**Uncrewed survey boat, battery-driven**

**Who needs it and why**
- Coastal research groups map depth and water quality in harbours, lagoons and reservoirs. A crewed launch is too dear and draws too much water for the shallows.
- They change instruments often and do their own repairs.

**What it must do**
- Carry the group's survey instrument: a case of up to 170 x 100 x 210 mm (bottom edges bevelled 3 mm), 9 kg, 12 V, 2 A. It goes in and out from above, without dismantling the boat.
- Work for 9 hours on a charge at 2.5 knots.
- Measure depth, look ahead, know its position, and keep a radio link.
- Show a white all-round light.

**Limits**
- Fits a van: at most 2.7 m long, 0.55 m wide and 1.1 m high with everything standing.
- At most 50 kg without the instrument.
- Draws at most 0.25 m.

**Loads and environment**
- Sheltered salt water; deck proof against hosing (IP66).
- Towed from the bow with up to 300 N; lifted loaded by a small davit.
- Stays afloat with every compartment flooded.

**Safety and service**
- A stop on deck, within reach from alongside. It cuts drive and steering, and letting go of it must not restart them. The boat also stops when its orders fail.
- Charged, and isolated from its battery, with all hatches shut.
- The drive can be repaired without cutting the boat open.

**Volume and cost**
- 20 boats a year.
- EUR 12,000 each to build, without the instrument, with tooling spread over the first year's boats.

The designer's answer:

**What the brief fixes**

The loaded boat weighs up to 59 kg, in a box of 2.7 x 0.55 x 1.1 m. I aim at 45 kg empty and 54 kg loaded. Survey speed takes an estimated 60 W at the propeller motor and the electronics take 30 W, so nine hours need 90 x 9 = 810 Wh. The structural cases are the 300 N tow, a lift of 54 x 9.81 = 530 N, full thrust, and a hard-over rudder.

**One slender hull**

Two hulls would be steadier. But within 0.55 m, two hulls 150 mm wide leave a 250 mm tunnel, and neither can take the battery in its tray, which is 151 mm wide. The heaviest part would ride on the bridge above the water. Twin hulls also need more forming plugs, which the cost aim resists. I choose a single hull, 2,440 mm long and 458 mm over the rail, with the battery low amidships and the instrument forward.

**Shells for twenty boats**

Injection tools for shells this long cannot be paid off by twenty boats. Glass lay-up is stiffer, but costs hand labour on every shell. I vacuum-form hull and deck in 3 mm ASA, with one plug each, and trim them on a router. This is the main choice made by the cost aim. Forming asks for shells that open one way: they part at the sheer, the transom leans 8°, and skin runs into flange through 8 and 11 mm radii. The flanges are bonded together under a bought rubber rail.

Thin ASA is soft, so 12 mm plywood carries the loads, save the bow eye's, which a printed block takes. Three bulkheads make four bays. A half frame stiffens the long fore bay, and two stringers carry the battery. All are routed flat and set in epoxy. Foam blocks add 21 l: four of 2.9 l and one of 9.7 l.

**Battery**

A lead battery that delivers 810 Wh at 35 Wh/kg weighs 23 kg and takes the boat past 50 kg. A lithium iron phosphate battery of 12.8 V and 90 Ah holds 1,152 Wh and weighs 10.5 kg. It lifts out through the aft hatch.

**Motor inside, propeller behind a skeg**

A thruster pod needs no shaft through the hull, but its motor and lead live under water, and a leak can cost the whole unit. I put the motor inboard, under the aft hatch, and accept a seal, an aligned bearing and a cooling circuit.

The propeller is 130 mm across with 100 mm pitch, investment-cast in bronze. A 200 mm one with the same clearances would draw 70 mm more, about 260 mm, which is over the limit. The skeg's heel lies about 13 mm lower than the blade tips, so the heel touches ground first.

The motor gives 1.4 N m at 2,400 rpm, or 350 W. That is far above the survey's 60 W, but reverse thrust is the only brake. An ideal propeller of this size would push 150 N standing still; I design for 90 N.

The shaft is 8 mm, of 316 steel. At the peak of 2.8 N m, its 3 mm cross pin carries 2.8 / 0.008 = 350 N on each side, or 50 MPa in shear. From the middle of the after bush to the middle of the bearing is about 458 mm, which puts the first whirling speed of the bare shaft near 4,400 rpm.

Two collars pass thrust into a 608 ball bearing, not into the motor. One turned bell housing centres motor, bearing and shaft seal on each other. Its bracket then has to follow the stern tube: it has 8 mm holes for M5 screws and stands on 3 mm of poured resin. Sea water from a scoop cools the motor's jacket.

**Steering**

The race behind the propeller can reach pitch times speed: 0.1 x 40 = 4 m/s. On a blade of 0.0112 m² with a coefficient of 1.1, that gives 0.5 x 1,025 x 16 x 0.0112 x 1.1 = 100 N. This acts 58 mm below the tube that holds the stock. The 10 mm stock sees about 59 MPa there; an 8 mm one would see twice that.

The blade is balanced, with 25 mm of its 106 mm chord ahead of the stock. If the force moves back to 40% of the chord, it needs 100 x 0.017 = 1.7 N m. The servo's 2 N m, through a 25 mm horn and a 30 mm tiller, gives 2.4 N m amidships and more toward the ends. The servo turns the rudder 36° each way; fixed pins stop the tiller at 38°.

**Two hatches, two ways of making them**

The aft hatch is 1,060 mm long and curves one way only, so it is 2.5 mm aluminium, rolled over the deck's raised spine. It carries both masts and the stop switch. The fore hatch curves both ways and has seats at several angles for camera fin, aerials and vent. At twenty a year I print it in PA12.

Both close on 3 mm foam, squeezed to 2.1 mm, where the heads of the threaded inserts stop the hatch. The fore opening is cut for the instrument: the case drops through, with about 3 mm to spare on each side at its forward corners, straight into its tray.

The masts are PVC tube, because their aerials stand inside them. The other odd shapes bonded to the shells are printed too, which saves tooling. Shaft parts are turned, and brackets and trays are laser-cut and bent.

**Stop, supply and leads**

From the battery the current runs through a fuse and a keyed isolator in the transom, then splits. One branch feeds the motor through a contactor, the other the electronics. The deck switch or a watchdog drops one relay, which cuts both contactor and servo. The relay holds itself, so releasing the switch starts nothing. Radio, lamp and bilge pumps stay on.

The charging socket is also in the transom. Leads run along both sides through glands in the bulkheads. Those to the hatches have slack and keyed plugs.

**Assembly and service**

Skeg, stern tube, shaft and propeller are fitted to the open hull first, then plywood and foam, then motor, steering and electronics. The deck closes the boat, and the hatches go on last. Motor, battery and box are reached through the aft hatch. The rudder must be dropped before the shaft can be drawn aft.

**Check against the brief**

- Length 2,448 mm with the after eyes, width 458 mm, height 957 mm: met.
- 50 kg empty: estimated at 45 kg, to be weighed.
- Draught: about 190 mm by the hull's lines, to be tested.
- Instrument of 170 x 100 x 210 mm and 9 kg: the size is met, and a branch of its own supplies 12.8 V and 2 A; trim and strength under load are to be tested.
- Nine hours at 2.5 knots: to be tested. 810 Wh is 70% of the battery. An instrument drawing its full 24 W raises that to 1,026 Wh, or 89%, so the reserve is then thin: if the boat draws over 1,152 / 9 = 128 W on trial, it needs a larger battery.
- Depth, camera, position and radio: fitted; the radio's reach is to be tested.
- All-round light: met. The after mast stands 130 mm behind the lamp; just as high, it would hide it over about 14° astern. So it is 400 mm long and ends, with its cap, 406 mm above its seat. The lamp's lens starts at 421 + 22 = 443 mm, 37 mm higher, and nothing else on the boat reaches it. The 380 mm aerial still fits inside, 6 mm below the cap's plug.
- IP66: to be tested.
- 300 N tow and davit lift: eyes are fitted for both; to be tested on a formed shell.
- Afloat when flooded: to be tested. Foam and solids displace an estimated 57 l against 54 kg, a small margin. At the 59 kg allowed it would sink even in salt water, where 57 l carries 58 kg, so more foam must go in before release.
- Stop within reach from alongside: met. The switch stands on the centre line, 458 / 2 = 229 mm in from the rail's edge.
- Stop without restart, and stop when orders fail: provided by the relay circuit, to be tested on every boat.
- Charging and isolating with hatches shut: met, as socket and key are both on the outside of the transom.
- Drive repair without cutting: provided for motor, bearing, shaft and propeller. Drawing the shaft means undoing the tiller, 110 mm aft of the nearest deck opening; that reach is to be tested.
- EUR 12,000: not costed. Parts, labour and a twentieth of the tooling have yet to be summed before release. Formed shells, printed odd shapes, flat-cut plywood and bought electrics serve it.

Weak spots that stay open: the boat does not right itself, and stability is estimated to vanish near 80°; the buyer must be asked whether that will do. Without the instrument it trims about 1.2° by the stern. It has no carrying handles, so it needs its eyes or a cradle. Carried by hand it could slip and crush a foot, so before release it must get two webbing slings with hand loops, tried for a place where they clear skeg, scoop and transducer without sliding. The model lacks the slings. The small aft bay has an alarm and a drain plug but no pump. The tiller's single set screw is still to be tested at servo stall; if it slips, a cross pin must replace it.

design.py (build123d, millimetres) builds the pieces and their assembly, and ends with product, the parts list, where each made piece names the folder of its shop programs. Part 1 of 4:

FILE: design.py
"""An unarmed, battery-driven survey boat with one propeller and one rudder."""

import functools
import math

from build123d import *

# The boat's own frame: x forward from the stern, y to port, z up from the sheer, the seam between hull and deck.

UP = (Align.CENTER, Align.CENTER, Align.MIN)
DOWN = (Align.CENTER, Align.CENTER, Align.MAX)
SIDES = (1, -1)  # port, starboard

# Shells
LENGTH, SHEER = 2440, 292  # over the rail; the sheer above the skeg's heel
WALL = 3
BOND = 0.1  # glue line
ELASTIC_BED = 1  # polyurethane between the shells and long nylon pieces, which move on them in heat and cold; small pads keep its thickness
PLAN = [(50, 50), (340, 23), (2250, 13), (13600, 4)]  # the rail from the nose aft: radius, degrees turned
STERN_R, ROOT_R, CREASE_R = 30, 8, 12  # the sheet is blended into its flange and round the spine
RAIL_WALL, RAIL_DEEP, RAIL_HIGH = 3, 12, 15
RUN_OUT = 30
# Sections: x, height on the centre line, half breadth RUN_OUT past the sheer, and three numbers for how full the curve is
HULL_ROWS = [  # under water
    (0, -112, 218, 0.8, 0.82, 0.05), (300, -150, 216, 0.8, 0.84, 0.05), (600, -181, 214, 0.82, 0.85, 0.05), (900, -197, 212, 0.85, 0.86, 0.05),
    (1200, -200, 208, 0.85, 0.86, 0.05), (1510, -200, 197, 0.8, 0.84, 0.06), (1800, -198, 181, 0.66, 0.78, 0.1), (2050, -184, 151, 0.5, 0.7, 0.18),
    (2225, -157, 112, 0.42, 0.64, 0.25), (2323, -118, 85, 0.4, 0.62, 0.28), (2381, -65, 60, 0.4, 0.62, 0.3), (2416, -2, 36, 0.4, 0.62, 0.3), (2424, 16, 28, 0.4, 0.62, 0.3)]
DECK_ROWS = [
    (0, 66, 224, 0.5, 1, 0.45), (500, 67, 224, 0.5, 1, 0.45), (900, 67, 224, 0.5, 1, 0.45), (1180, 71, 219, 0.5, 0.99, 0.44), (1350, 91, 213, 0.48, 0.94, 0.42),
    (1510, 115, 206, 0.46, 0.88, 0.38), (1700, 146, 195, 0.46, 0.83, 0.33), (1870, 165, 180, 0.48, 0.8, 0.3), (2050, 144, 155, 0.48, 0.8, 0.3),
    (2185, 110, 126, 0.46, 0.8, 0.32), (2293, 70, 101, 0.44, 0.78, 0.33), (2371, 30, 75, 0.42, 0.74, 0.33), (2416, 2, 50, 0.4, 0.7, 0.33), (2432, -10, 37, 0.4, 0.7, 0.33)]
STATIONS = [*range(0, 1700, 100), *range(1700, 2240, 60), 2240, 2275, 2305, 2330, 2350, 2368, 2383, 2396, 2407, 2416]
HULL_END, DECK_END, PANEL_ENDS = 2422, 2428, (336, 1650, 2260)
TRANSOM_X, TRANSOM_RAKE, DECK_RAKE, CORNER_R = 22, 8, 20, 12
SPINE_TOP, SPINE_FLAT, SPINE_R, SPINE_AFT, SPINE_FORE = 96, 35, 95, 48, 1620

# Hatches
GASKET, SQUEEZED, FRAME_T, COVER_T = 3, 2.1, 6, 2.5
INSERT_D, INSERT_LONG, INSERT_HEAD, INSERT_HEAD_T = 8, 14, 11, 2  # blind M5 inserts, M8 x 1 outside; their heads stop the foam at 30% squeeze
INSERT_CLEAR, GASKET_HOLE = INSERT_D + 0.5, INSERT_HEAD + 0.2
COVER_AFT, COVER_FORE = 165, 1225  # the aft hatch's edge, and the screws of both hatches
OPENINGS, OPENING_R = [(195, 320), (352, 1195)], 10
OPENING_ANGLE, SCREW_ANGLE, COVER_ANGLE = 32, 40, 48  # round the spine, from upright
COVER_SCREWS, COVER_SCREW_EDGE, END_SCREW_Y = 11, 15, 22  # screws a side
COVER_TOP = SPINE_TOP + SQUEEZED + COVER_T
LANDING_X, LANDING_Z, LANDING_SLOPE = 1800, 122, 6
HATCH_LENGTH, HATCH_AFT, HATCH_FORE, HATCH_R, HATCH_RIM = 352, 90, 60, 30, 20  # half breadths aft and forward
HATCH_WALL, HATCH_GAP, HATCH_SEAT, COAMING_WALL, COAMING_FLANGE = 4, 1.5, 4, 10, 13
HATCH_SIDE_SCREWS, HATCH_END_SCREWS = (62, 200, 285), (56, 22)
COAMING_PADS, COAMING_PAD_D = (80, 280), 8  # on the coaming's wall, each side
HATCH_HOLE, COAMING_HOLE = 5.8, 9  # ISO 273 coarse for M5 and medium for M8, as the prints' hole pattern strays from the frame's
M5_CLEAR, M4_CLEAR, M3_CLEAR, PILOT, TAPPING_CLEAR, M5_WASHER, THICK_WASHER = 5.5, 4.5, 3.4, 2.6, 3.8, 1, 2

# Inner structure
PLY, ROUTER_R = 12, 3
BULKHEADS = (330, 1300, 2190)  # their after faces
NIB_ANGLE, RELIEF_D = 20, 3.2  # each bulkhead runs out between the two flanges in a nib
HALF_FRAME, HALF_FRAME_TOP, HALF_FRAME_WIDE, HALF_FRAME_WEB, LIMBER_R = 1806, -15, 32, -105, 12
HOUSING_DEPTH = 4  # grooves for the stringers' ends
STRINGER_Y, TENONS, TENON = 58, (400, 560), 50
SOLE_Z, SOLE_FORE, WELL_AFT, WELL_HALF = -88, 900, 614, 42
STEERING_Z, STEERING_AFT, TONGUE_AFT, TONGUE_HALF = -48, 125, 47, 36
SHELF_Z, SHELF_AFT, SHELF_FORE = -145, HALF_FRAME + PLY, BULKHEADS[2]
PAD_HALF, PAD_TOP, PAD_HIGH, FITTINGS_DOWN = 158, 8, 70, 43
EYE_Y, OUTLET_Y, DRAIN_DOWN, EYE_HOLE, OUTLET_D = 108, 138, 95, 8.5, 16
BOW_EYE_X, STEM_PAD = 2385, 3  # 40 mm clear of the water
FOAM, FOAM_LENGTH = [(95, 15), (162, 15), (162, -98), (95, -165)], 300
CENTRE_FOAM, CENTRE_FOAM_Z = 180, -85  # with it the boat floats when all its bays are swamped
ISOLATOR_Y, ISOLATOR_D, ISOLATOR_DEEP, ISOLATOR_STUD, SOCKET_DEEP = 62, 38, 57, 9, 34
ISOLATOR_PLATE, ISOLATOR_SCREWS, ISOLATOR_SEAL, ISOLATOR_SEAT = 60, 44, 2, 1.6
GLAND_HOLE, AFT_GLANDS, MID_GLANDS = 16.5, [(-120, -20), (-74, 44), (104, 22), (74, 44)], [(82, 25), (76, 55), (-82, 25), (-76, 55)]
HOSE_D, HOSE_BORE, HOSE_HOLE, HOSE_GLAND = 13, 10, 20.5, (OUTLET_Y, -28)
BREATHER, VENT_HOLE = (0, 60), 12.5  # a membrane vent in each bulkhead passes air, but no water, on to the one in the fore hatch
VENT_THREAD, VENT_WASHER_D, VENT_WASHER_BORE, VENT_WASHER_T = 22, 37, 13, 3  # an ISO 7093 washer keeps the nut from sinking into the plywood
GLAND_WASHER, HOSE_WASHER, GLAND_WASHER_T = (30, 17), (37, 21), 2  # outside and bore; under the nuts of glands and transom fittings
SOUNDER_X, SOUNDER_D, SOUNDER_FLANGE, SOUNDER_WASHER, TEE_NUT_D = 1700, 44, 60, 4, 6.5
BEDDING = 0.3  # sealant under a nut on the hollow inside of the hull

# The survey instrument: the largest case that drops through the fore hatch, straight into its tray
PAYLOAD_X, PAYLOAD, PAYLOAD_T, PAYLOAD_LIP = 1910, (170, 100, 210), 3, 40
PAYLOAD_TRAY, PAYLOAD_SCREWS, PAYLOAD_STRAPS, PAYLOAD_SOCKET = [size + 3 for size in PAYLOAD[:2]], (140, 70), (-45, 45), 77

# Drive. Places along the shaft count forward from the propeller's hub.
PROP_X, PROP_Z, SHAFT_DOWN = 205, -212, 8
PROP_HUB, PROP_HUB_D, PROP_PITCH, PROP_BLADES = 34, 24, 100, 3
BLADE_ROWS = [(8, 7, 6), (20, 14, 5), (34, 21, 4), (47, 22, 3.2), (57, 17, 2.6), (62, 10, 2.2), (65, 3, 1.8)]  # radius, half width, thickness
BLADE_EDGE = 1.4
PIN_D, PIN_LENGTH, PIN_AT = 3, 18, -3
SHAFT_D, SHAFT_PLAY, SHAFT_AFT, SHAFT_FORE, FLAT, ROD_CHAMFER = 8, 0.02, -46, 508, 1, 0.8
STUB_D, SHOULDER_AT, WAVE_WASHER = 5, -PROP_HUB - 0.7, 0.5  # the nut, at 4 N m, clamps its washer on the shoulder; only a wave washer presses the hub on the pin
TUBE_D, TUBE_WALL, TUBE_BORE, TUBE_SEAT, TUBE_AFT, TUBE_FORE = 16, 2.5, 12, 22, 6, 420
TUBE_HOLE = TUBE_D + 0.4  # leaves room for epoxy in the printed pieces
BUSH_LENGTH, BUSH_FLANGE_D, BUSH_FLANGE, BUSH_BORE, BUSH_PRESS = 20, 15, 2, 8.2, 0.09  # the bore closes by the press
SEAL_D, SEAL_WIDE, SEAL_PRESS, GLAND_BODY_D, SOCKET, SEAL_HOUSING = 16, 7, 0.2, 24, 18, 52
NIPPLE_AT, NIPPLE_D = 26, 6  # the stern tube is kept full of waterproof grease, from the seal to the bush
SPIGOT_D, SPIGOT_LONG, SPIGOT_PLAY = 22, 15, 0.03  # the bell housing's nose sits on the seal housing, which centres the bearing on the seal
BELL_AFT, BELL_LENGTH, BELL_D, BELL_BORE, BELL_FLANGE_D, BELL_FLANGE, BELL_LIP, BELL_HOLE = 468, 72, 48, 42, 70, 8, 2, 19
BELL_NOSE_D, BELL_BACK, WEEP_D = 32, 4, 6
WINDOW_FROM, WINDOW_TO, WINDOW_WIDE = 14, 59, 20
BEARING_D, BEARING_WIDE, CAP_D, CAP_T, CAP_PCD = 22, 7, 39, 3, 28  # the cap's screws stand 7 from the bore's wall, which leaves room for a slim chuck
COLLAR_D, COLLAR_LONG, COLLAR_NOSE_D, COLLAR_NOSE = 18, 11, 11.5, 4
COUPLING_AT, COUPLING_D, COUPLING_HUB, COUPLING_GAP = 495, 25, 12, 10
MOTOR_D, MOTOR_LENGTH, MOTOR_PCD, MOTOR_SHAFT_D, MOTOR_SHAFT = 70, 105, 58, 10, 23
JACKET_D, JACKET_TAIL, WATER_D, WATER_BORE, FITTING_D = 76, (-50, 24, 64), 8, 5, 10  # sea water runs from a scoop through the motor's jacket and out at the side
SCOOP_X, WATER_OUTLET, FITTING_LONG, TAIL_BORE = 880, (796, -58), 28, 3.5
BRACKET_T, BRACKET_R, BRACKET_HALF, BRACKET_BELOW, BRACKET_WING, BRACKET_LONG = 6, 9, 39, 36, 86, 56
BRACKET_Y, BRACKET_HOLE, CHOCK = 74, 8, 3  # the bracket follows the stern tube: its holes are wide, and resin chocks are poured under it where it stands
BRACKET_SCREWS, BED_Z = [(x, side * BRACKET_Y) for x in (22, 45) for side in SIDES], SOLE_Z + CHOCK
SKEG, SKEG_T, SKEG_BOSS_D, SKEG_ROOT = [(226, -120), (226, -SHEER), (280, -SHEER), (585, -186), (585, -120)], 12, 26, 44
SKEG_PEGS, PEG_D, PEG_HOLE = (270, 400), 8, 8.4
SLOT_X, SLOT_LENGTH, SLOT_WIDE = 503, 96, 17
SKEG_PADS, LOG_PADS, BED_PAD_D = (*SKEG_PEGS, 570), (445, 596), 12  # on the keel line
BELL_CLEAR, BEARING_AT = BELL_D + 0.5, BELL_AFT + BELL_LIP
MOTOR_AT = BELL_AFT + BELL_LENGTH
WEB_AT = MOTOR_AT - BELL_FLANGE
SEAL_HOUSING_AT = TUBE_FORE - SOCKET
BELL_NOSE = BELL_AFT - (SEAL_HOUSING_AT + SEAL_HOUSING - SPIGOT_LONG)
COLLAR_SCREW = COLLAR_NOSE + COLLAR_LONG / 2
SHAFT_FLATS = [(BEARING_AT - COLLAR_SCREW - 4, BEARING_AT - COLLAR_SCREW + 4), (BEARING_AT + BEARING_WIDE + COLLAR_SCREW - 4, SHAFT_FORE - 2)]

# Steering
RUDDER_X, RUDDER_TOP, RUDDER_SPAN, RUDDER_LEAD, RUDDER_CHORD, RUDDER_T = 85, -132, 115, 25, 106, 17  # the blade ends 45 mm above the skeg's heel
STOCK_D, STOCK_IN, STOCK_TOP, RUDDER_PINS, RUDDER_PIN = 10, 85, -26, (30, 65), 14
TRUNK_LENGTH, TRUNK_HEAD, STOCK_SEAL_D, STOCK_BUSH, STOCK_FLANGE = 82, 11, 19, 17, 1
STOCK_BUSH_BORE, STOCK_BUSH_PRESS = 10.16, 0.08  # as supplied; pressed in, the bore is 10.08 and leaves the stock 0.1 of play
TILLER, TILLER_T, TILLER_HUB_D, TILLER_WIDE, THRUST_T = 30, 8, 22, 10, 1
HORN, PUSHROD, ROD_D, ROD_END, ROD_IN = 25, 160, 3, 18, 8
STOP_R, STOP_ANGLE, STOP_D = 30, 57.5, 10  # the tiller meets the pins at 38 degrees
SERVO_PLATE, SERVO_PLATE_T, SERVO_BODY, SERVO_OFFSET, SERVO_HOLES = (90, 56), 3, (40, 20), 10, (48, 10)  # a standard servo, 40 x 20
PLATE_SCREWS = (74, 40)
TILLER_Z = STEERING_Z + TRUNK_HEAD + THRUST_T
LINK_Z = TILLER_Z + TILLER_T
SERVO_X, SERVO_Y = RUDDER_X + PUSHROD, TILLER - HORN

# Supply and electronics
BATTERY_X, BATTERY, TRAY_Z, TRAY_T, TRAY_HIGH = 1050, (260, 133, 215), -170, 4, 32
TRAY, TRAY_PILOT, TRAY_PILOT_DEEP = [size + 2 * TRAY_T + 2 for size in BATTERY[:2]], 2.6, 18
TRAY_SCREWS, STRAPS, STRAP_WIDE, STRAP_T = (-110, -20, 20, 110), (-55, 55), 25, 1.5
POLE_X, POLE_Y = BATTERY_X - 105, 40
EAR_T = 4
BOX_X, BOX, LID_HIGH, BOX_WALL, BOX_MOUNT = 484, (240, 120, 60), 15, 3, 6
BOX_EARS, LID_SCREWS = (256, 100), (226, 106)
SIDE_GLANDS, END_SOCKETS, GLAND_Z = (-96, -73, -50, -27, -4, 19, 58), (-36, -12, 12, 36), 47
SOCKET_TAIL, PLUG_SEAT, PLUG_EXIT = 12, 4, (-24, 0, 19)
BOARD, BOARD_X, BOARD_HOLES, BOARD_Z, BOARD_T, PLUG_Y = (140, 90), -38, (130, 80), 11, 1.6, 30
AUTOPILOT_X, RADIO_X, RADIO_Y = 58, 99, 24
# On the sole and the instrument shelf, spread so that the boat floats upright, the fuses under the open hatch: middle, and from there to either screw
UNITS = {"Motor controller": (790, -134, (54, 0)), "Minus stud": (876, -134, (0, 24)), "Main fuse": (850, 61, (34, 0)), "Charge fuse": (850, -60, (28, 0)), "Contactor": (762, 134, (0, 30)),
         "Service fuse": (672, 60, (28, 0)), "Survey computer": (2071, 19, (53, 0)), "Echo sounder": (2071, -27, (53, 0))}
# A pump in each large bay, with its own probe on the same wall: that wall's after face, the pump's base, the probe's y
PUMPS = [(BULKHEADS[1], -195, -79), (HALF_FRAME, -192, -58)]
PUMP_OFF, PUMP_SCREWS, PUMP_SCREW_Z, PUMP_PILOT, FORE_OUTLET_Z = 31, 36, 62, 10, -45
STRAINER_TOP, PROBE_TIPS, PROBE_PIN = 6, 11, 7  # over the pump's base: the probe falls dry before the pump draws air

# Masts
MASTS, MAST_TOP, MAST_D, MAST_WALL = (805, 935), 665, 32, 2.4
MAST_BORE, MAST_BORED, MAST_SEAT = 27.6, 26, 32.3  # stock tube is up to 32.2 outside and 26.2 to 27.4 inside, so its ends are bored
FOOT_D, FOOT_HIGH, FOOT_SOCKET, STUD_D, STUD_LENGTH, FOOT_BORE = 36, 126, 60, 16, 20, 10
MAST_CAP, CAP_PLUG, LAMP_BASE, LAMP_LENS = 6, 14, 22, 53
STEEL_T, STAND_AFT, STAND_FORE, STAND_NEAR, STAND_HIGH, STAND_R = 2, 770, 996, 30, 82, 6
CLAMP_Z, CLAMP_T, CLAMP_HALF, CLAMP_DEEP, CLAMP_SCREW, CLAMP_HOLE, CLAMP_GAP = 64, 15, 32, 24, 25, 15, 0.2
BACKING_T, BACKING_WIDE = 4, 66
LOCK_WASHER_D, LOCK_WASHER_BORE, LOCK_WASHER_T = 9, 5.4, 2.2  # wedge-locking pairs under the clamp screws, which grip only the stand's sheet
STOP_X = 748
FOOT_Z = COVER_TOP + STEEL_T
MAST_Z = FOOT_Z + FOOT_HIGH - FOOT_SOCKET

# Fin, pedestal and blade aerials, on the fore hatch
POST_AT, POST_SEAT, POST_RAKE = 60, 35, 11.5
POST_R, POST_TOP_R, POST_HIGH, PRINT_WALL, FIN_FLOOR = 22, 17, 178, 3, 12
FIN_ROWS = [(0, 13, 155), (30, 15, 125), (75, 17, 85), (120, 19, 53), (180, 21, 27), (250, 22, 12)]  # ahead of the post, half breadth, top
FIN_SCREWS, FIN_CABLE, PAD_T = (28, 130, 232), 190, 5
CAMERA_Z, CAMERA_D = -13, 26
NECK_HIGH, NECK_TOP_R, SPIGOT, HEAD_R, DISH_T, HEAD_HIGH, HEAD_SCREW_R = 76, 24, 18, 48, 5, 33, 39
AERIAL_AT, AERIAL_SPLAY, AERIAL_FOOT, AERIAL_SCREW, AERIAL_HIGH, AERIAL_BORE = (130, 52, 43), 15, (52, 22), 32, 180, 10
VENT_AT, VENT_SEAT = (48, -47, 38), (16, 14)  # half axes of its sunk seat

BOAT = Pos(0, 0, SHEER)
TRANSOM = Plane((TRANSOM_X, 0, 0), x_dir=(0, 1, 0), z_dir=Vector(1, 0, 0).rotate(Axis.Y, -TRANSOM_RAKE))  # z points inboard
SHAFT = Pos(PROP_X, 0, PROP_Z) * Rot(0, 90 - SHAFT_DOWN, 0)  # z along the shaft, x downward
LANDING = Pos(LANDING_X, 0, LANDING_Z) * Rot(0, LANDING_SLOPE, 0)
SEAT = Pos(POST_AT, 0, POST_SEAT)  # this and the next three lie on LANDING
POST = SEAT * Rot(0, -POST_RAKE, 0)
AERIALS = [Pos(AERIAL_AT[0], side * AERIAL_AT[1], AERIAL_AT[2]) * Rot(-side * AERIAL_SPLAY, 0, 0) for side in SIDES]
VENT = Pos(VENT_AT) * Rot(AERIAL_SPLAY, 0, 0)
FLIP = Rot(180, 0, 0)


def sin(degrees):
    return math.sin(math.radians(degrees))


def cos(degrees):
    return math.cos(math.radians(degrees))


def corners(length, width):
    return [(i * length / 2, j * width / 2) for i in SIDES for j in SIDES]


def circle_of(count, radius, start=0):
    return [(radius * cos(start + 360 * k / count), radius * sin(start + 360 * k / count)) for k in range(count)]


def turned(*outline):
    """A round piece from its half section, as (radius, z)."""
    with BuildPart() as piece:
        with BuildSketch(Plane.XZ):
            Polygon(*outline, align=None)
        revolve(axis=Axis.Z)
    return piece.part


# ---------------------------------------------------------------- the lines of hull and deck


def fair(rows, x):
    """The row at x, on smooth curves through all rows."""
    k = max(0, min(len(rows) - 2, sum(r[0] <= x for r in rows) - 1))

    def slope(i, j):
        a, b, c = rows[max(i - 1, 0)], rows[i], rows[min(i + 1, len(rows) - 1)]
        if a is b or b is c:
            return (c[j] - a[j]) / (c[0] - a[0])
        return ((b[j] - a[j]) * (c[0] - b[0]) / (b[0] - a[0]) + (c[j] - b[j]) * (b[0] - a[0]) / (c[0] - b[0])) / (c[0] - a[0])

    step = rows[k + 1][0] - rows[k][0]
    t = (x - rows[k][0]) / step
    return [(1 + 2 * t) * (1 - t) ** 2 * rows[k][j] + t * (1 - t) ** 2 * step * slope(k, j) + t * t * (3 - 2 * t) * rows[k + 1][j] + t * t * (t - 1) * step * slope(k + 1, j) for j in range(1, 6)]


def skin_point(rows, x, s, depth=0):
    """A point of the section at x, depth under the skin; s runs from 0 on the centre line to 1 past the sheer."""
    way = math.copysign(1, rows[0][1])

    def on(x, s):
        top, half, a, c, q = fair(rows, x)
        b1, b2, b3 = 3 * s * (1 - s) ** 2, 3 * s * s * (1 - s), s**3
        return Vector(x, half * (a * b1 + c * b2 + b3), top - (top + way * RUN_OUT) * (q * b2 + b3))

    at = x
    for _ in range(6 if depth else 1):
        inward = (on(at + 0.1, s) - on(at - 0.1, s)).cross(on(at, s + 1e-4) - on(at, s - 1e-4)).normalized() * -way
        point = on(at, s) + inward * depth
        at += x - point.X
    return Vector(x, point.Y, point.Z)


def inside(rows, x, s, glue=2 * BOND):
    """Where a bonded piece meets the shell."""
    return skin_point(rows, x, s, WALL + glue)


def reach(rows, x, passed, glue=2 * BOND):
    """The s at which the inside of the section at x first meets the condition."""
    low, high = 0, 1
    for _ in range(18):
        middle = (low + high) / 2
        low, high = (low, middle) if passed(inside(rows, x, middle, glue)) else (middle, high)
    return high


def skin_loft(rows, depth, stations):
    sections = []
    for x in stations:
        half = [skin_point(rows, x, k / 10, depth) for k in range(11)]
        points = [Vector(x, -p.Y, p.Z) for p in half[:0:-1]] + half
        sections.append(Wire([Edge.make_spline(points, parameters=list(range(21))), Edge.make_line(points[-1], points[0])]))
    return Solid.make_loft(sections)


def hull_between(aft, fore, depth):
    """A short length of what lies within the hull, for the pieces that are bedded on it."""
    return skin_loft(HULL_ROWS, depth, [aft + (fore - aft) * k / 8 for k in range(9)])


def closed_aft(body, plane, depth):
    body = body.split(plane.offset(depth))
    corner = body.faces().sort_by(Axis.X)[0].edges().sort_by(SortBy.LENGTH)[-1]
    return body.fillet(CORNER_R - depth, [corner])


def plan_arcs(inset):
    """The port side of the rail, inset: start, middle and end of each arc from the nose aft."""
    at, heading, arcs = Vector(LENGTH - inset, 0), 0, []
    for radius, turn in PLAN:
        arm = Vector(radius - inset, 0)
        centre = at - arm.rotate(Axis.Z, heading)
        arcs.append([centre + arm.rotate(Axis.Z, heading + turn * f) for f in (0, 0.5, 1)])
        at, heading = arcs[-1][-1], heading + turn
    return arcs


def outline_from_above(inset):
    """The boat's outline, inset from the outside of the rail."""
    arcs = plan_arcs(inset)
    with BuildSketch() as outline:
        with BuildLine():
            for arc in arcs:
                ThreePointArc(*arc)
            FilletPolyline(arcs[-1][-1], (inset, arcs[-1][-1].Y), (inset, 0), radius=STERN_R - inset)
            mirror(about=Plane.XZ)
        make_face()
    return outline.sketch


def hatch_outline(inset):
    """The fore hatch on its landing."""
    taper = (HATCH_AFT - HATCH_FORE) / HATCH_LENGTH
    aft, fore = HATCH_AFT - inset * (1 + taper), HATCH_FORE - inset * (1 - taper)
    with BuildSketch() as outline:
        Polygon((inset, -aft), (HATCH_LENGTH - inset, -fore), (HATCH_LENGTH - inset, fore), (inset, aft), align=None)
        fillet(outline.vertices(), HATCH_R - inset)
    return outline.sketch


def crown(depth):
    """The whaleback over the landing, depth under its skin."""
    return LANDING.inverse() * skin_loft(DECK_ROWS, depth, range(LANDING_X - 40, LANDING_X + HATCH_LENGTH + 80, 40))


@functools.cache
def hull_body(depth):
    """All that lies within the hull, depth under its skin; it runs on past the sheer."""
    return closed_aft(skin_loft(HULL_ROWS, depth, [*STATIONS, HULL_END]), TRANSOM, depth)


@functools.cache
def deck_body(depth):
    """All that lies within the deck and its spine, depth under the skin; it runs on past the sheer."""
    stern = Plane((TRANSOM_X, 0, 0), z_dir=Vector(1, 0, 0).rotate(Axis.Y, DECK_RAKE))
    half = SPINE_FLAT + SPINE_R - depth
    with BuildPart() as body:
        with BuildSketch(Plane.XY.offset(-10)), Locations(((SPINE_AFT + SPINE_FORE) / 2, 0)):
            RectangleRounded(SPINE_FORE - SPINE_AFT - 2 * depth, 2 * half, half - 20)
        extrude(amount=SPINE_TOP - depth + 10)
        fillet(body.edges().group_by(Axis.Z)[-1], SPINE_R - depth)
        add(closed_aft(skin_loft(DECK_ROWS, depth, [*STATIONS, DECK_END]), stern, depth))
        fillet([edge for edge in body.edges(Select.NEW) if edge.center().Z > 30], CREASE_R + depth)
    return body.part


def on_spine(x, angle, height=0):
    """A place on the spine's shoulder, z along the normal; an angle of 0 is the middle of its flat top."""
    return Pos(x, math.copysign(SPINE_FLAT, angle) if angle else 0, SPINE_TOP - SPINE_R) * Rot(-angle, 0, 0) * Pos(0, 0, SPINE_R + height)


def cover_screws(height):
    first, last = COVER_AFT + COVER_SCREW_EDGE, COVER_FORE - COVER_SCREW_EDGE
    along = [first + (last - first) * k / (COVER_SCREWS - 1) for k in range(COVER_SCREWS)]
    return [on_spine(x, side * SCREW_ANGLE, height) for side in SIDES for x in along] + [on_spine(x, 0, height) * Pos(0, side * END_SCREW_Y) for x in (first, last) for side in SIDES]


def hatch_screws():
    edge = HATCH_RIM / 2
    beside = [(x, HATCH_AFT - edge - (HATCH_AFT - HATCH_FORE) * x / HATCH_LENGTH) for x in HATCH_SIDE_SCREWS]
    return [(x, side * y) for x, y in [*beside, *zip((edge, HATCH_LENGTH - edge), HATCH_END_SCREWS)] for side in SIDES]


def deck_openings():
    """The three openings, as they are routed from above."""
    half = on_spine(0, OPENING_ANGLE).position.Y
    with BuildSketch() as openings:
        for aft, fore in OPENINGS:
            with Locations(((aft + fore) / 2, 0)):
                RectangleRounded(fore - aft, 2 * half, OPENING_R)
        with Locations((LANDING_X + HATCH_GAP, 0)):
            add(hatch_outline(-HATCH_GAP))
    return openings.sketch


def on_hull(x, z=None):
    """A place on the keel line, or at that height on the port side; its z points outboard and its x forward."""
    s = 0 if z is None else reach(HULL_ROWS, x, lambda p: p.Z > z)
    along, across = (skin_point(HULL_ROWS, x + dx, s + ds) - skin_point(HULL_ROWS, x - dx, s - ds) for dx, ds in ((1, 0), (0, 0.001)))
    return Plane(skin_point(HULL_ROWS, x, s), x_dir=along, z_dir=across.cross(along)).location


BOW_EYE, KEEL, FORE_OUTLET = on_hull(BOW_EYE_X), on_hull(SOUNDER_X), on_hull(HALF_FRAME - PUMP_OFF, FORE_OUTLET_Z)
WATER_FITTINGS = [on_hull(SCOOP_X), on_hull(*WATER_OUTLET)]


def transom_holes():
    """Two lifting eyes, the pump's outlet, the isolator, the charging socket and the drain: place on TRANSOM, diameter."""
    row = [(EYE_Y, EYE_HOLE), (-EYE_Y, EYE_HOLE), (OUTLET_Y, OUTLET_D), (ISOLATOR_Y, ISOLATOR_D + 1), (-ISOLATOR_Y, GLAND_HOLE)]
    return [*(((y, -FITTINGS_DOWN), d) for y, d in row), ((0, -DRAIN_DOWN), OUTLET_D)]


def isolator_screws():
    return [(ISOLATOR_Y + y, z - FITTINGS_DOWN) for y, z in corners(ISOLATOR_SCREWS, ISOLATOR_SCREWS)]


def hull_holes():
    """All that is drilled in the hull: place with z outboard, diameter."""
    astern = [(TRANSOM.location * Pos(at) * FLIP, d) for at, d in [*transom_holes(), *((at, TAPPING_CLEAR) for at in isolator_screws())]]
    upright = [(Pos(skin_point(HULL_ROWS, x, 0)) * FLIP, d) for x, d in [(RUDDER_X, TUBE_HOLE), *((x, PEG_HOLE) for x in SKEG_PEGS)]]
    return [*astern, *upright, (BOW_EYE, EYE_HOLE), (FORE_OUTLET, OUTLET_D + 2 * BOND), *((place, FITTING_D + 2 * BOND) for place in WATER_FITTINGS)]


def bottom_openings():
    """For stern tube and transducer."""
    with BuildSketch() as openings:
        with Locations((SLOT_X, 0)):
            SlotOverall(SLOT_LENGTH, SLOT_WIDE)
        with Locations((SOUNDER_X, 0)):
            Circle(SOUNDER_D / 2 + 2 * BOND)
    return openings.sketch


# ---------------------------------------------------------------- shells and hatches


def in_panels(shell, seams=PANEL_ENDS):
    """The same shell, with its long faces divided into panels from stern to bow."""
    ends = [-1, *seams, LENGTH]
    panels = [shell & Pos((aft + fore) / 2, 0, 0) * Box(fore - aft, LENGTH, LENGTH) for aft, fore in zip(ends, ends[1:])]
    cuts = [face for panel in panels for face in panel.faces().filter_by(Plane.YZ) if round(face.center().X) in seams]
    return Solid(Shell([face for panel in panels for face in panel.faces() if face not in cuts]))


def flange_root(shell, z):
    """The edges where the skin leaves the flange's face at height z."""
    return next(face for face in shell.faces().filter_by(Plane.XY) if abs(face.vertices()[0].Z - z) < BOND).inner_wires()[0].edges()


def make_hull():
    with BuildPart() as hull:
        add(hull_body(0))
        split(bisect_by=Plane.XY, keep=Keep.BOTTOM)
        extrude(outline_from_above(RAIL_WALL), amount=WALL, dir=(0, 0, -1))
        add(hull_body(WALL), mode=Mode.SUBTRACT)
        extrude(bottom_openings(), amount=SHEER, dir=(0, 0, -1), mode=Mode.SUBTRACT)
        for place, d in hull_holes():
            with Locations(place):
                Cylinder(d / 2, 4 * WALL, mode=Mode.SUBTRACT)
        fillet(flange_root(hull, -WALL), ROOT_R)
        fillet(flange_root(hull, 0), ROOT_R + WALL)
    return in_panels(hull.part)


def make_deck():
    with BuildPart() as deck:
        add(deck_body(0))
        split(bisect_by=Plane.XY, keep=Keep.TOP)
        extrude(outline_from_above(RAIL_WALL), amount=WALL, dir=(0, 0, 1))
        add(deck_body(WALL), mode=Mode.SUBTRACT)
        extrude(deck_openings(), amount=SHEER, dir=(0, 0, 1), mode=Mode.SUBTRACT)
        with Locations(*cover_screws(0)):
            Cylinder(INSERT_CLEAR / 2, 3 * WALL, mode=Mode.SUBTRACT)
        fillet(flange_root(deck, WALL), ROOT_R)
        fillet(flange_root(deck, 0), ROOT_R + WALL)
    return in_panels(deck.part)


def make_rub_rail():
    with BuildPart() as rail:
        extrude(outline_from_above(0), amount=RAIL_HIGH / 2, both=True)
        fillet(rail.edges().filter_by(Plane.XY), RAIL_HIGH / 3)
        extrude(outline_from_above(RAIL_DEEP), amount=RAIL_HIGH, both=True, mode=Mode.SUBTRACT)
        extrude(outline_from_above(RAIL_WALL), amount=WALL, both=True, mode=Mode.SUBTRACT)
    return rail.part


def saddle(aft, fore, angle, low, high):
    """A sheet that lies along the spine, from low to high over its skin, with rounded corners."""

    def spot(angle, height):
        return tuple(on_spine(0, angle, height).position)[1:]

    with BuildPart() as sheet:
        with BuildSketch(Plane.YZ.offset(aft)):
            with BuildLine():
                for height in (low, high):
                    Polyline(spot(0, height), (SPINE_FLAT, SPINE_TOP + height))
                    ThreePointArc((SPINE_FLAT, SPINE_TOP + height), spot(angle / 2, height), spot(angle, height))
                Line(spot(angle, low), spot(angle, high))
                mirror(about=Plane.YZ)
            make_face()
        extrude(amount=fore - aft, dir=(1, 0, 0))
        fillet([e for e in sheet.edges() if abs(e.length - (high - low)) < 1e-3], OPENING_R)
    return sheet.part


def spine_sheet(low, thick, screw_d):
    with BuildPart() as sheet:
        add(saddle(COVER_AFT, COVER_FORE, COVER_ANGLE, low, low + thick))
        with Locations(*cover_screws(low)):
            Cylinder(screw_d / 2, 3 * thick, mode=Mode.SUBTRACT)
    return sheet.part


def make_aft_hatch():
    with BuildPart() as cover:
        add(spine_sheet(SQUEEZED, COVER_T, M5_CLEAR))
        with Locations(*((x, 0, COVER_TOP) for x in (*MASTS, STOP_X))):
            Hole(GLAND_HOLE / 2)
    return cover.part


def ladder_half(low, thick, screw_d, side):
    """One side of the frame round both openings, with half of each rung."""
    with BuildPart() as half:
        add(spine_sheet(low, thick, screw_d))
        for aft, fore in OPENINGS:
            add(saddle(aft, fore, OPENING_ANGLE, low - 1, low + thick + 1), mode=Mode.SUBTRACT)
        split(bisect_by=Plane.XZ, keep=Keep.BOTTOM)
        if side < 0:
            mirror(about=Plane.XZ, mode=Mode.REPLACE)
    return in_panels(half.part, PANEL_ENDS[:1])


def make_port_gasket():
    return ladder_half(0, GASKET, GASKET_HOLE, 1)


def make_starboard_gasket():
    return ladder_half(0, GASKET, GASKET_HOLE, -1)


def make_port_frame():  # tapped M8 x 1 for the inserts
    return ladder_half(-WALL - FRAME_T, FRAME_T, INSERT_D, 1)


def make_starboard_frame():  # tapped M8 x 1 for the inserts
    return ladder_half(-WALL - FRAME_T, FRAME_T, INSERT_D, -1)


def hatch_ring(screw_d, thick):
    with BuildPart() as ring:
        with BuildSketch():
            add(hatch_outline(0))
            add(hatch_outline(HATCH_RIM), mode=Mode.SUBTRACT)
            with Locations(*hatch_screws()):
                Circle(screw_d / 2, mode=Mode.SUBTRACT)
        extrude(amount=thick)
    return ring.part


def make_fore_gasket():
    return hatch_ring(GASKET_HOLE, GASKET)


def make_fore_frame():  # tapped M8 x 1 for the inserts
    return hatch_ring(INSERT_D, FRAME_T)


def make_fore_coaming():  # bonded under the deck
    bedded, mid_wall = WALL + ELASTIC_BED, HATCH_AFT + HATCH_GAP + COAMING_WALL / 2
    with BuildPart() as coaming:
        extrude(hatch_outline(-COAMING_FLANGE), amount=70, both=True)
        add(crown(bedded + HATCH_WALL), mode=Mode.SUBTRACT)
        extrude(Pos(0, 0, -WALL) * hatch_outline(-HATCH_GAP - COAMING_WALL), amount=70)
        add(crown(bedded), mode=Mode.INTERSECT)
        with BuildPart(mode=Mode.PRIVATE) as pads:
            with Locations(*((x, side * (mid_wall - (HATCH_AFT - HATCH_FORE) * x / HATCH_LENGTH)) for x in COAMING_PADS for side in SIDES)):
                Cylinder(COAMING_PAD_D / 2, 70, align=UP)
            add(crown(WALL + 2 * BOND), mode=Mode.INTERSECT)
        add(pads.part)
        extrude(hatch_outline(-HATCH_GAP), amount=70, mode=Mode.SUBTRACT)
        extrude(hatch_outline(HATCH_RIM), amount=WALL, both=True, mode=Mode.SUBTRACT)
        with Locations(*hatch_screws()):
            Hole(COAMING_HOLE / 2, WALL)
    return coaming.part


def make_fore_hatch():
    with BuildPart() as hatch:
        extrude(Pos(0, 0, SQUEEZED) * hatch_outline(0), amount=70)
        add(crown(0), mode=Mode.INTERSECT)
        add(Solid.extrude(hatch_outline(HATCH_RIM).face(), (0, 0, 70)) & crown(HATCH_WALL), mode=Mode.SUBTRACT)
        # Pads under fin, aerials and vent
        with BuildPart(mode=Mode.PRIVATE) as pads:
            with BuildSketch(Plane(SEAT).offset(-PAD_T)), Locations((FIN_ROWS[-1][0] / 2 - 8, 0)):
                RectangleRounded(FIN_ROWS[-1][0] + 46, 2 * (POST_R + PRINT_WALL), 12)
            extrude(amount=30)
            with BuildSketch(Plane(VENT).offset(-2 * PAD_T)):  # the vent's seat is sunk deeper than the skin, so its pad walls it in all round
                Ellipse(*(half + PRINT_WALL for half in VENT_SEAT))
            extrude(amount=30)
            add(crown(HATCH_WALL / 2), mode=Mode.INTERSECT)
        add(pads.part)
        for place, long, wide in [*((p, AERIAL_FOOT[0] + 1, AERIAL_FOOT[1] + 1) for p in AERIALS), (VENT, *VENT_SEAT)]:
            for amount, mode in ((-2 * PAD_T, Mode.ADD), (20, Mode.SUBTRACT)):
                with BuildSketch(Plane(place)):
                    Ellipse(long, wide)
                extrude(amount=amount, mode=mode)
        add(POST * fin_body(-0.3), mode=Mode.SUBTRACT)
        with Locations(*((x, y, SQUEEZED + HATCH_SEAT) for x, y in hatch_screws())):
            Cylinder(HATCH_HOLE / 2, 20, mode=Mode.SUBTRACT)
            Cylinder(5.5, 60, align=UP, mode=Mode.SUBTRACT)
        holes = [*((SEAT * Pos(x, 0), TAPPING_CLEAR) for x in FIN_SCREWS), (SEAT * Pos(FIN_CABLE, 0), 16), (SEAT, VENT_HOLE), (VENT, VENT_HOLE)]
        holes += [(place * Pos(x, 0), TAPPING_CLEAR if x else AERIAL_BORE) for place in AERIALS for x in (-AERIAL_SCREW, 0, AERIAL_SCREW)]
        for place, d in holes:
            with Locations(place):
                Cylinder(d / 2, 5 * PAD_T, mode=Mode.SUBTRACT)
    return hatch.part


# ---------------------------------------------------------------- fin, pedestal and blade aerials


@functools.cache
def fin_body(depth):
    """Post and fin as one body on its slanted seat, depth under the skin; the room inside has a floor."""
    floor = (Rot(0, POST_RAKE, 0) * Plane.XY).offset(FIN_FLOOR if depth > 0 else 0)
    with BuildPart() as body:
        for k, (x, half, top) in enumerate(FIN_ROWS):
            with BuildSketch(Plane.YZ.offset(x - depth * (k == len(FIN_ROWS) - 1))), Locations((0, top - 1.3 * depth)):
                RectangleRounded(2 * (half - depth), top + 90, half - depth - 3, align=(Align.CENTER, Align.MAX))
        loft()
        foot, top = POST_R - depth, POST_TOP_R - depth
        add(turned((0, -20), (foot, -20), (foot, 30), (top, POST_HIGH - SPIGOT), (top, POST_HIGH), (0, POST_HIGH)))
        split(bisect_by=floor, keep=Keep.TOP)
    return body.part


def make_fin():
    seat = Rot(0, POST_RAKE, 0)
    with BuildPart() as fin:
        add(fin_body(0))
        add(fin_body(PRINT_WALL), mode=Mode.SUBTRACT)
        with Locations(Pos(FIN_ROWS[-1][0], 0, CAMERA_Z) * Rot(0, 90, 0)):
            Cylinder(CAMERA_D / 2 + BOND, 4 * PRINT_WALL, mode=Mode.SUBTRACT)
        with Locations(*(seat * Pos(x, 0) for x in FIN_SCREWS)):
            Cylinder(PILOT / 2, FIN_FLOOR - 2, align=UP, mode=Mode.SUBTRACT)
        for x, d in ((0, 25), (FIN_CABLE, 16)):  # for the receiver's socket and the camera's lead
            with Locations(seat * Pos(x, 0)):
                Cylinder(d / 2, FIN_FLOOR + 1, align=UP, mode=Mode.SUBTRACT)
    return fin.part


def make_pedestal_neck():
    spigot, top = POST_TOP_R - PRINT_WALL - BOND, NECK_HIGH + DISH_T
    bore, lip = spigot - PRINT_WALL, HEAD_R - PRINT_WALL - 0.2
    with BuildPart() as neck:
        with BuildSketch(Plane.XZ):
            with BuildLine():
                Polyline((NECK_TOP_R + 6, NECK_HIGH), (HEAD_R - 3, NECK_HIGH), (HEAD_R, NECK_HIGH + 3), (HEAD_R, top), (lip, top), (lip, top + 2), (NECK_TOP_R - 4, top + 2), (bore + 2, 10),
                         (bore, 0), (bore, -SPIGOT), (spigot - 1, -SPIGOT), (spigot, 1 - SPIGOT), (spigot, 0), (POST_TOP_R, 0))
                flare = RadiusArc((POST_TOP_R, 0), (NECK_TOP_R, NECK_HIGH - 5), 420)
                TangentArc(flare @ 1, (NECK_TOP_R + 6, NECK_HIGH), tangent=flare % 1)
            make_face()
        revolve(axis=Axis.Z)
        with Locations(*((x, y, top + 2) for x, y in circle_of(3, HEAD_SCREW_R))):
            Hole(TAPPING_CLEAR / 2)
    return neck.part


def make_pedestal_head():
    with BuildPart() as head:
        Cylinder(HEAD_R, HEAD_HIGH, align=UP)
        fillet(head.edges().sort_by(Axis.Z)[-1], 13)
        offset(amount=-PRINT_WALL, openings=head.faces().sort_by(Axis.Z)[0])
        with Locations(*((x, y, 2) for x, y in circle_of(3, HEAD_SCREW_R))):
            Cylinder(7, HEAD_HIGH - 12, align=UP)
            Cylinder(PILOT / 2, 14, align=UP, mode=Mode.SUBTRACT)
    return head.part


def make_blade_aerial():
    long, wide = AERIAL_FOOT
    with BuildPart() as blade:
        for z, a, b in [(0, long, wide), (5, long - 1, wide - 0.5), (10, long - 7, wide - 3), (15, long - 22, wide - 9)]:
            with BuildSketch(Plane.XY.offset(z)):
                Ellipse(a, b)
        loft()
        for z, a, b in [(6, 24, 11), (90, 23, 10), (AERIAL_HIGH - 5, 22, 9)]:
            with BuildSketch(Plane.XY.offset(z)), Locations((-z * sin(LANDING_SLOPE), 0)):
                Ellipse(a, b)
        loft()
        fillet(blade.edges().sort_by(Axis.Z)[-1], 3)
        with Locations(Rot(0, -LANDING_SLOPE, 0)):
            Cylinder(AERIAL_BORE / 2, 2 * (AERIAL_HIGH - 20), mode=Mode.SUBTRACT)
        with Locations(*((side * AERIAL_SCREW, 0) for side in SIDES)):
            Cylinder(PILOT / 2, 10, align=UP, mode=Mode.SUBTRACT)
    return blade.part


# ---------------------------------------------------------------- masts


def make_mast_stand():
    back = FOOT_D / 2
    with BuildPart() as stand:
        with BuildSketch(Plane.YZ.offset(STAND_AFT)) as angle:
            Polygon((-STAND_NEAR, 0), (back + STEEL_T, 0), (back + STEEL_T, STAND_HIGH), (back, STAND_HIGH), (back, STEEL_T), (-STAND_NEAR, STEEL_T), align=None)
            fillet(angle.vertices().sort_by_distance((back + STEEL_T, 0))[0], 2 * STEEL_T)
            fillet(angle.vertices().sort_by_distance((back, STEEL_T))[0], STEEL_T)
        extrude(amount=STAND_FORE - STAND_AFT)
        fillet(stand.edges().filter_by(Axis.Y).group_by(Axis.Z)[-1] + stand.edges().filter_by(Axis.Z).group_by(Axis.Y)[0], STAND_R)
        with Locations(*((x, 0, STEEL_T) for x in MASTS)):
            Hole(GLAND_HOLE / 2, STEEL_T)
        with Locations(*(Pos(x + side * CLAMP_SCREW, back + STEEL_T, CLAMP_Z) * Rot(-90, 0, 0) for x in MASTS for side in SIDES)):
            Hole(M5_CLEAR / 2, STEEL_T)
    return stand.part


def backing_outline():
    with BuildSketch() as outline:
        with Locations(((STAND_AFT + STAND_FORE) / 2, 0)):
            RectangleRounded(STAND_FORE - STAND_AFT, BACKING_WIDE, STAND_R)
        with Locations(*((x, 0) for x in MASTS)):
            Circle(GLAND_HOLE / 2, mode=Mode.SUBTRACT)
    return outline.sketch


def make_mast_backing():  # spreads a knock on the masts over the hatch
    with BuildPart() as backing:
        extrude(backing_outline(), amount=BACKING_T)
    return backing.part


def foot_outside():
    """The mast foot from its M16 x 1.5 stud to its mouth."""
    stud, body = STUD_D / 2, FOOT_D / 2
    return [(stud - 1, -STUD_LENGTH), (stud, 1 - STUD_LENGTH), (stud, 0), (body - STEEL_T, 0), (body, STEEL_T), (body, FOOT_HIGH - 1), (body - 1, FOOT_HIGH)]


def foot_socket():
    socket, floor = MAST_SEAT / 2, FOOT_HIGH - FOOT_SOCKET
    return [(socket + 0.4, FOOT_HIGH), (socket, FOOT_HIGH - 0.4), (socket, floor), (FOOT_BORE / 2, floor)]


def make_mast_foot():
    return turned(*foot_outside(), *foot_socket(), (FOOT_BORE / 2, -STUD_LENGTH))


def clamp_outline():
    grip = FOOT_D / 2
    with BuildSketch() as outline:
        Polygon((-CLAMP_HALF, grip - CLAMP_GAP), (-CLAMP_HALF, -4), (-14, -CLAMP_DEEP), (14, -CLAMP_DEEP), (CLAMP_HALF, -4), (CLAMP_HALF, grip - CLAMP_GAP), align=None)
        fillet(outline.vertices().filter_by_position(Axis.Y, -CLAMP_DEEP, 0), 12)
        with Locations((0, grip)):
            SlotCenterToCenter(FOOT_D, FOOT_D, rotation=90, mode=Mode.SUBTRACT)
    return outline.sketch


def clamp_holes():
    return [Pos(side * CLAMP_SCREW, FOOT_D / 2 - CLAMP_GAP, 0) * Rot(-90, 0, 0) for side in SIDES]


def make_mast_clamp():
    with BuildPart() as clamp:
        extrude(clamp_outline(), amount=CLAMP_T / 2, both=True)
        with Locations(*clamp_holes()):
            Hole(2.5, CLAMP_HOLE - 3)  # M5
            Hole(2.1, CLAMP_HOLE)
    return clamp.part


def tube(d, bore, length):
    with BuildPart() as piece:
        with BuildSketch():
            Circle(d / 2)
            Circle(bore / 2, mode=Mode.SUBTRACT)
        extrude(amount=length)
    return piece.part


AFT_MAST, FORE_MAST = 400, round(MAST_TOP - LAMP_BASE - LAMP_LENS - MAST_Z)  # the after one clears its aerial, and ends below the lamp's lens


def mast(length):
    with BuildPart() as piece:
        add(tube(MAST_D, MAST_D - 2 * MAST_WALL, length))
        with Locations((0, 0, 0), (0, 0, length)):
            Cylinder(MAST_BORE / 2, 2 * MAST_BORED, mode=Mode.SUBTRACT)
    return piece.part


def make_aft_mast():
    return mast(AFT_MAST)


def make_fore_mast():
    return mast(FORE_MAST)


def cap_outside():
    plug = MAST_BORE / 2 - BOND
    return [(plug - 1, -CAP_PLUG), (plug, 1 - CAP_PLUG), (plug, 0), (MAST_D / 2, 0), (MAST_D / 2, MAST_CAP - 2), (MAST_D / 2 - 2, MAST_CAP)]


def make_mast_cap():
    return turned((0, -CAP_PLUG), *cap_outside(), (0, MAST_CAP))


# ---------------------------------------------------------------- inner structure


def arcs_through(points):
    for k in range(0, len(points) - 2, 2):
        ThreePointArc(*points[k:k + 3])


def flange_roll(rows, x):
    """The s at which the inside of the section at x rolls out into the flange, and the middle and end of that roll as (y, z)."""
    way, radius = math.copysign(1, rows[0][1]), ROOT_R + WALL
    centre, ahead = (inside(rows, at, reach(rows, at, lambda p: way * p.Z < radius, -radius), -radius) for at in (x, x + 1))
    stretch = (ahead - centre).length  # toward the bow the section cuts the roll aslant

    def arm(s):
        point = centre - inside(rows, x, s)
        return Vector(point.Y / stretch, way * point.Z)

    s = min((k / 400 for k in range(280, 400)), key=lambda s: arm(s).length)
    angles = ((arm(s).get_angle(Vector(0, 1)) + NIB_ANGLE) / 2, NIB_ANGLE)
    return s, [(centre.Y - stretch * (radius + 2 * BOND) * sin(a), centre.Z - way * (radius + 2 * BOND) * cos(a)) for a in angles]


def panel_edge(rows, aft, first=0, last=None, arcs=12, glue=2 * BOND):
    """Points (y, z) on the smaller of the sections at an upright panel's two faces, from s = first to last, or on round the flange's root."""
    faces, roll = (aft, aft + PLY), []
    if last is None:
        last, roll = min((flange_roll(rows, x) for x in faces), key=lambda found: found[1])

    def inner(s):
        near, far = (inside(rows, x, s, glue) for x in faces)
        return tuple(near if (far - near).dot(skin_point(rows, aft, s) - near) > 0 else far)[1:]

    return [inner(first + (last - first) * k / (2 * arcs)) for k in range(2 * arcs + 1)] + roll


def under_spine(angle, depth):
    """A point (y, z) of the spine's shoulder, depth under the deck's inside and its glue line."""
    return tuple(on_spine(0, angle, -WALL - 2 * BOND - depth).position)[1:]


FRAME_END = COVER_ANGLE + 0.15  # with its glue line


def bulkhead_outline(number):
    """It follows the shells into the flanges' roots and the crease, and the after one steps round the hatch frames; sketch x is the boat's y."""
    x, frame = BULKHEADS[number], FRAME_T * (number == 0)
    radius, centre = SPINE_R - WALL - 2 * BOND, Vector(x, SPINE_FLAT, SPINE_TOP - SPINE_R)
    crease = reach(DECK_ROWS, x, lambda p: p.Y > SPINE_FLAT and (p - centre).length > radius) if number < 2 else 0
    low, high = panel_edge(HULL_ROWS, x), panel_edge(DECK_ROWS, x, crease, arcs=6, glue=BOND if number == 2 else 2 * BOND)
    with BuildSketch() as outline:
        with BuildLine():
            arcs_through(low)
            Line(low[-1], high[-1])
            arcs_through(high)
            if number < 2:
                top = Line(under_spine(0, frame), Vector(under_spine(0, frame)) + (SPINE_FLAT, 0))
                TangentArc(top @ 1, under_spine(FRAME_END, frame) if frame else high[0], tangent=(1, 0))
            if frame:
                Line(under_spine(FRAME_END, frame), under_spine(FRAME_END, 0))
                RadiusArc(under_spine(FRAME_END, 0), high[0], radius)
            mirror(about=Plane.YZ)
        make_face()
        if number < 2:
            fillet([outline.vertices().sort_by_distance((side * high[0][0], high[0][1]))[0] for side in SIDES], CREASE_R + WALL + 2 * BOND)
    return outline.sketch


def frame_reliefs():
    """Holes that clear the cutter's radius from the corners where the hatch frames end."""
    y, z = under_spine(FRAME_END, FRAME_T)
    return [(side * (y + RELIEF_D / 2 * sin(FRAME_END - 45)), z + RELIEF_D / 2 * cos(FRAME_END - 45)) for side in SIDES]


def housings(number):
    """Grooves that take the stringers' ends, open below."""
    top = SOLE_Z - PLY if number == 0 else TRAY_Z
    with BuildSketch() as grooves:
        with Locations(*((side * STRINGER_Y, top + ROUTER_R + 2) for side in SIDES)):
            RectangleRounded(PLY + 2 * BOND, 90, ROUTER_R + 1, align=(Align.CENTER, Align.MAX))
    return grooves.sketch


def pump_screws(number):
    return [(side * PUMP_SCREWS, PUMPS[number][1] + PUMP_SCREW_Z) for side in SIDES]

def bulkhead(number, glands=(), pilots=(), holes=()):
    """Lies flat, with the face that has the grooves up."""
    with BuildPart() as panel:
        extrude(bulkhead_outline(number), amount=PLY, dir=(0, 0, -1))
        with Locations(BREATHER):
            Hole(VENT_HOLE / 2)
        if glands:
            extrude(housings(number), amount=HOUSING_DEPTH, dir=(0, 0, -1), mode=Mode.SUBTRACT)
            with Locations(*glands):
                Hole(GLAND_HOLE / 2)
        if pilots:
            with Locations(*pilots):
                Hole(PILOT / 2, PUMP_PILOT)
        for at, d in holes:
            with Locations(at):
                Hole(d / 2)
    return panel.part


def make_aft_bulkhead():
    return bulkhead(0, AFT_GLANDS, holes=[(HOSE_GLAND, HOSE_HOLE), *((at, RELIEF_D) for at in frame_reliefs())])


def make_mid_bulkhead():
    return bulkhead(1, MID_GLANDS, pump_screws(0))


def make_bow_bulkhead():
    return bulkhead(2)


def half_frame_outline():
    """It stiffens the long fore bay, and carries the instrument shelf and the fore pump."""
    edge = panel_edge(HULL_ROWS, HALF_FRAME, last=reach(HULL_ROWS, HALF_FRAME, lambda p: p.Z > HALF_FRAME_TOP))
    horn, top = edge[-1][0] - HALF_FRAME_WIDE, edge[-1][1]
    with BuildSketch() as outline:
        with BuildLine():
            arcs_through(edge)
            FilletPolyline(edge[-1], (horn, top), (horn - HALF_FRAME_WIDE, HALF_FRAME_WEB), (0, HALF_FRAME_WEB), radius=15)
            mirror(about=Plane.YZ)
        make_face()
        with Locations(edge[0]):
            Circle(LIMBER_R, mode=Mode.SUBTRACT)
    return outline.sketch


def make_half_frame():
    return panel(half_frame_outline(), pump_screws(1))


def stringer_outline():
    aft, fore = BULKHEADS[0] + PLY - HOUSING_DEPTH + BOND, BULKHEADS[1] + HOUSING_DEPTH - BOND
    along = [aft + (fore - aft) * k / 8 for k in range(9)]
    keel = [(x, inside(HULL_ROWS, x, reach(HULL_ROWS, x, lambda p: p.Y > STRINGER_Y + PLY / 2)).Z) for x in along]
    under, top = SOLE_Z - PLY, [keel[0], (aft, SOLE_Z - PLY)]
    for x in TENONS:
        top += [(x - TENON / 2, under), (x - TENON / 2, SOLE_Z), (x + TENON / 2, SOLE_Z), (x + TENON / 2, under)]
    top += [(SOLE_FORE - 10, under), (SOLE_FORE + 10, TRAY_Z)]
    for x in STRAPS:
        a, b = BATTERY_X + x - STRAP_WIDE / 2 - 5, BATTERY_X + x + STRAP_WIDE / 2 + 5
        top += [(a, TRAY_Z), (a, TRAY_Z - 5), (b, TRAY_Z - 5), (b, TRAY_Z)]
    with BuildSketch() as outline:
        with BuildLine():
            arcs_through(keel)
            Polyline(*top, (fore, TRAY_Z), keel[-1])
        make_face()
        roots = [v for v in outline.vertices() if aft < v.X < SOLE_FORE - 20 and abs(v.Y - under) < 1e-3 or abs(v.Y - TRAY_Z + 5) < 1e-3 or abs(v.X - SOLE_FORE - 10) < 1e-3]
        fillet(roots, ROUTER_R + 0.5)
        with Locations((BULKHEADS[1] - 40, keel[-1][1] + 11)):
            Circle(6, mode=Mode.SUBTRACT)  # limber hole
    return outline.sketch


def tray_pilots():
    return [Pos(BATTERY_X + x, TRAY_Z) * Rot(-90, 0, 0) for x in TRAY_SCREWS]


def make_stringer():
    with BuildPart() as stringer:
        extrude(stringer_outline(), amount=PLY / 2, both=True)
        with Locations(*tray_pilots()):
            Hole(TRAY_PILOT / 2, TRAY_PILOT_DEEP)
    return stringer.part


def shelf_outline(aft, fore, top):
    """A level panel between the hull's sides."""
    side = [(x, inside(HULL_ROWS, x, reach(HULL_ROWS, x, lambda p: p.Z > top - PLY, BOND), BOND).Y) for x in (aft + (fore - aft) * k / 8 for k in range(9))]
    with BuildSketch() as outline:
        with BuildLine():
            Line((aft, 0), side[0])
            arcs_through(side)
            Line(side[-1], (fore, 0))
            mirror(about=Plane.XZ)
        make_face()
    return outline.sketch


def unit_screws(name):
    x, y, (dx, dy) = UNITS[name]
    return [(x + side * dx, y + side * dy) for side in SIDES]


def web_top():
    """Where the motor bracket's forward face would cross the top of its chocks."""
    web = Plane(SHAFT).offset(WEB_AT)
    return web.origin.X - (BED_Z - web.origin.Z) * math.tan(math.radians(SHAFT_DOWN))


def sole_outline():
    with BuildSketch() as outline:
        add(shelf_outline(BULKHEADS[0] + PLY, SOLE_FORE, SOLE_Z))
        with Locations((SOLE_FORE, 0)):
            RectangleRounded(2 * (SOLE_FORE - WELL_AFT), 2 * WELL_HALF, 12, mode=Mode.SUBTRACT)
        with Locations(*((x, side * STRINGER_Y) for x in TENONS for side in SIDES)):
            RectangleRounded(TENON + 10, PLY + 2 * BOND, ROUTER_R + 0.5, mode=Mode.SUBTRACT)
    return outline.sketch


def sole_holes():
    """Pilot holes, and the holes of the motor bracket's tee nuts."""
    pilots = [(BOX_X + x, y) for x, y in corners(*BOX_EARS)] + [at for name, unit in UNITS.items() if unit[0] < SOLE_FORE for at in unit_screws(name)]
    return pilots, [(web_top() + x, y) for x, y in BRACKET_SCREWS]


def panel(outline, pilots, holes=(), hole_d=0):
    with BuildPart() as board:
        extrude(outline, amount=PLY, dir=(0, 0, -1))
        with Locations(*pilots):
            Hole(PILOT / 2)
        if holes:
            with Locations(*holes):
                Hole(hole_d / 2)
    return board.part


def make_sole():
    return panel(sole_outline(), *sole_holes(), TEE_NUT_D)


def steering_outline():
    with BuildSketch() as outline:
        add(shelf_outline(STEERING_AFT, BULKHEADS[0], STEERING_Z))
        with Locations((STEERING_AFT, 0)):  # a tongue for the rudder tube, between the transom's fittings
            RectangleRounded(2 * (STEERING_AFT - TONGUE_AFT), 2 * TONGUE_HALF, 10)
        fillet([v for v in outline.vertices() if abs(abs(v.Y) - TONGUE_HALF) + abs(v.X - STEERING_AFT) < 1e-3], 10)
        with Locations((RUDDER_X, 0)):
            Circle(TUBE_D / 2 + BOND, mode=Mode.SUBTRACT)
        with Locations((SERVO_X - SERVO_OFFSET, SERVO_Y)):
            RectangleRounded(SERVO_BODY[0] + 18, SERVO_BODY[1] + 4, 4, mode=Mode.SUBTRACT)
        with Locations((215, -85)):
            RectangleRounded(110, 70, 25, mode=Mode.SUBTRACT)  # hand hole to the bilge
    return outline.sketch


def steering_holes():
    """Pilot holes for the servo plate, and the stop pins' holes."""
    pilots = [(SERVO_X - SERVO_OFFSET + x, SERVO_Y + y) for x, y in corners(*PLATE_SCREWS)]
    return pilots, [(RUDDER_X + side * STOP_R * sin(STOP_ANGLE), STOP_R * cos(STOP_ANGLE)) for side in SIDES]


def make_steering_shelf():
    return panel(steering_outline(), *steering_holes(), STOP_D + BOND)


def instrument_outline():
    with BuildSketch() as outline:
        add(shelf_outline(SHELF_AFT, SHELF_FORE, SHELF_Z))
        with Locations(*((PAYLOAD_X + x, side * (PAYLOAD_TRAY[1] / 2 + PAYLOAD_T + 5)) for x in PAYLOAD_STRAPS for side in SIDES)):
            RectangleRounded(STRAP_WIDE + 9, 10, 4, mode=Mode.SUBTRACT)  # for the straps, and to drain the shelf
    return outline.sketch


def instrument_pilots():
    return [*((PAYLOAD_X + x, y) for x, y in corners(*PAYLOAD_SCREWS)), *(at for name, unit in UNITS.items() if unit[0] > SHELF_AFT for at in unit_screws(name))]


def make_instrument_shelf():
    return panel(instrument_outline(), instrument_pilots())


def pad_outline():
    with BuildSketch() as outline:
        with Locations((0, -PAD_TOP)):
            RectangleRounded(2 * PAD_HALF, PAD_HIGH, 12, align=(Align.CENTER, Align.MAX))
    return outline.sketch


def make_transom_pad():
    with BuildPart() as pad:
        extrude(pad_outline(), amount=PLY, dir=(0, 0, -1))
        for at, d in [*transom_holes()[:-1], *((at, PILOT) for at in isolator_screws())]:
            with Locations(at):
                Hole(d / 2)
    return pad.part


def make_buoyancy_block():
    with BuildPart() as block:
        with BuildSketch(Plane.YZ):
            Polygon(*FOAM, align=None)
        extrude(amount=FOAM_LENGTH / 2, both=True)
    return block.part


def make_centre_block():
    with BuildPart() as block:
        Box(FOAM_LENGTH, CENTRE_FOAM, CENTRE_FOAM)
    return block.part


def within_stem(depth):
    return BOW_EYE.inverse() * hull_between(BOW_EYE_X - 45, BOW_EYE_X + 25, depth)
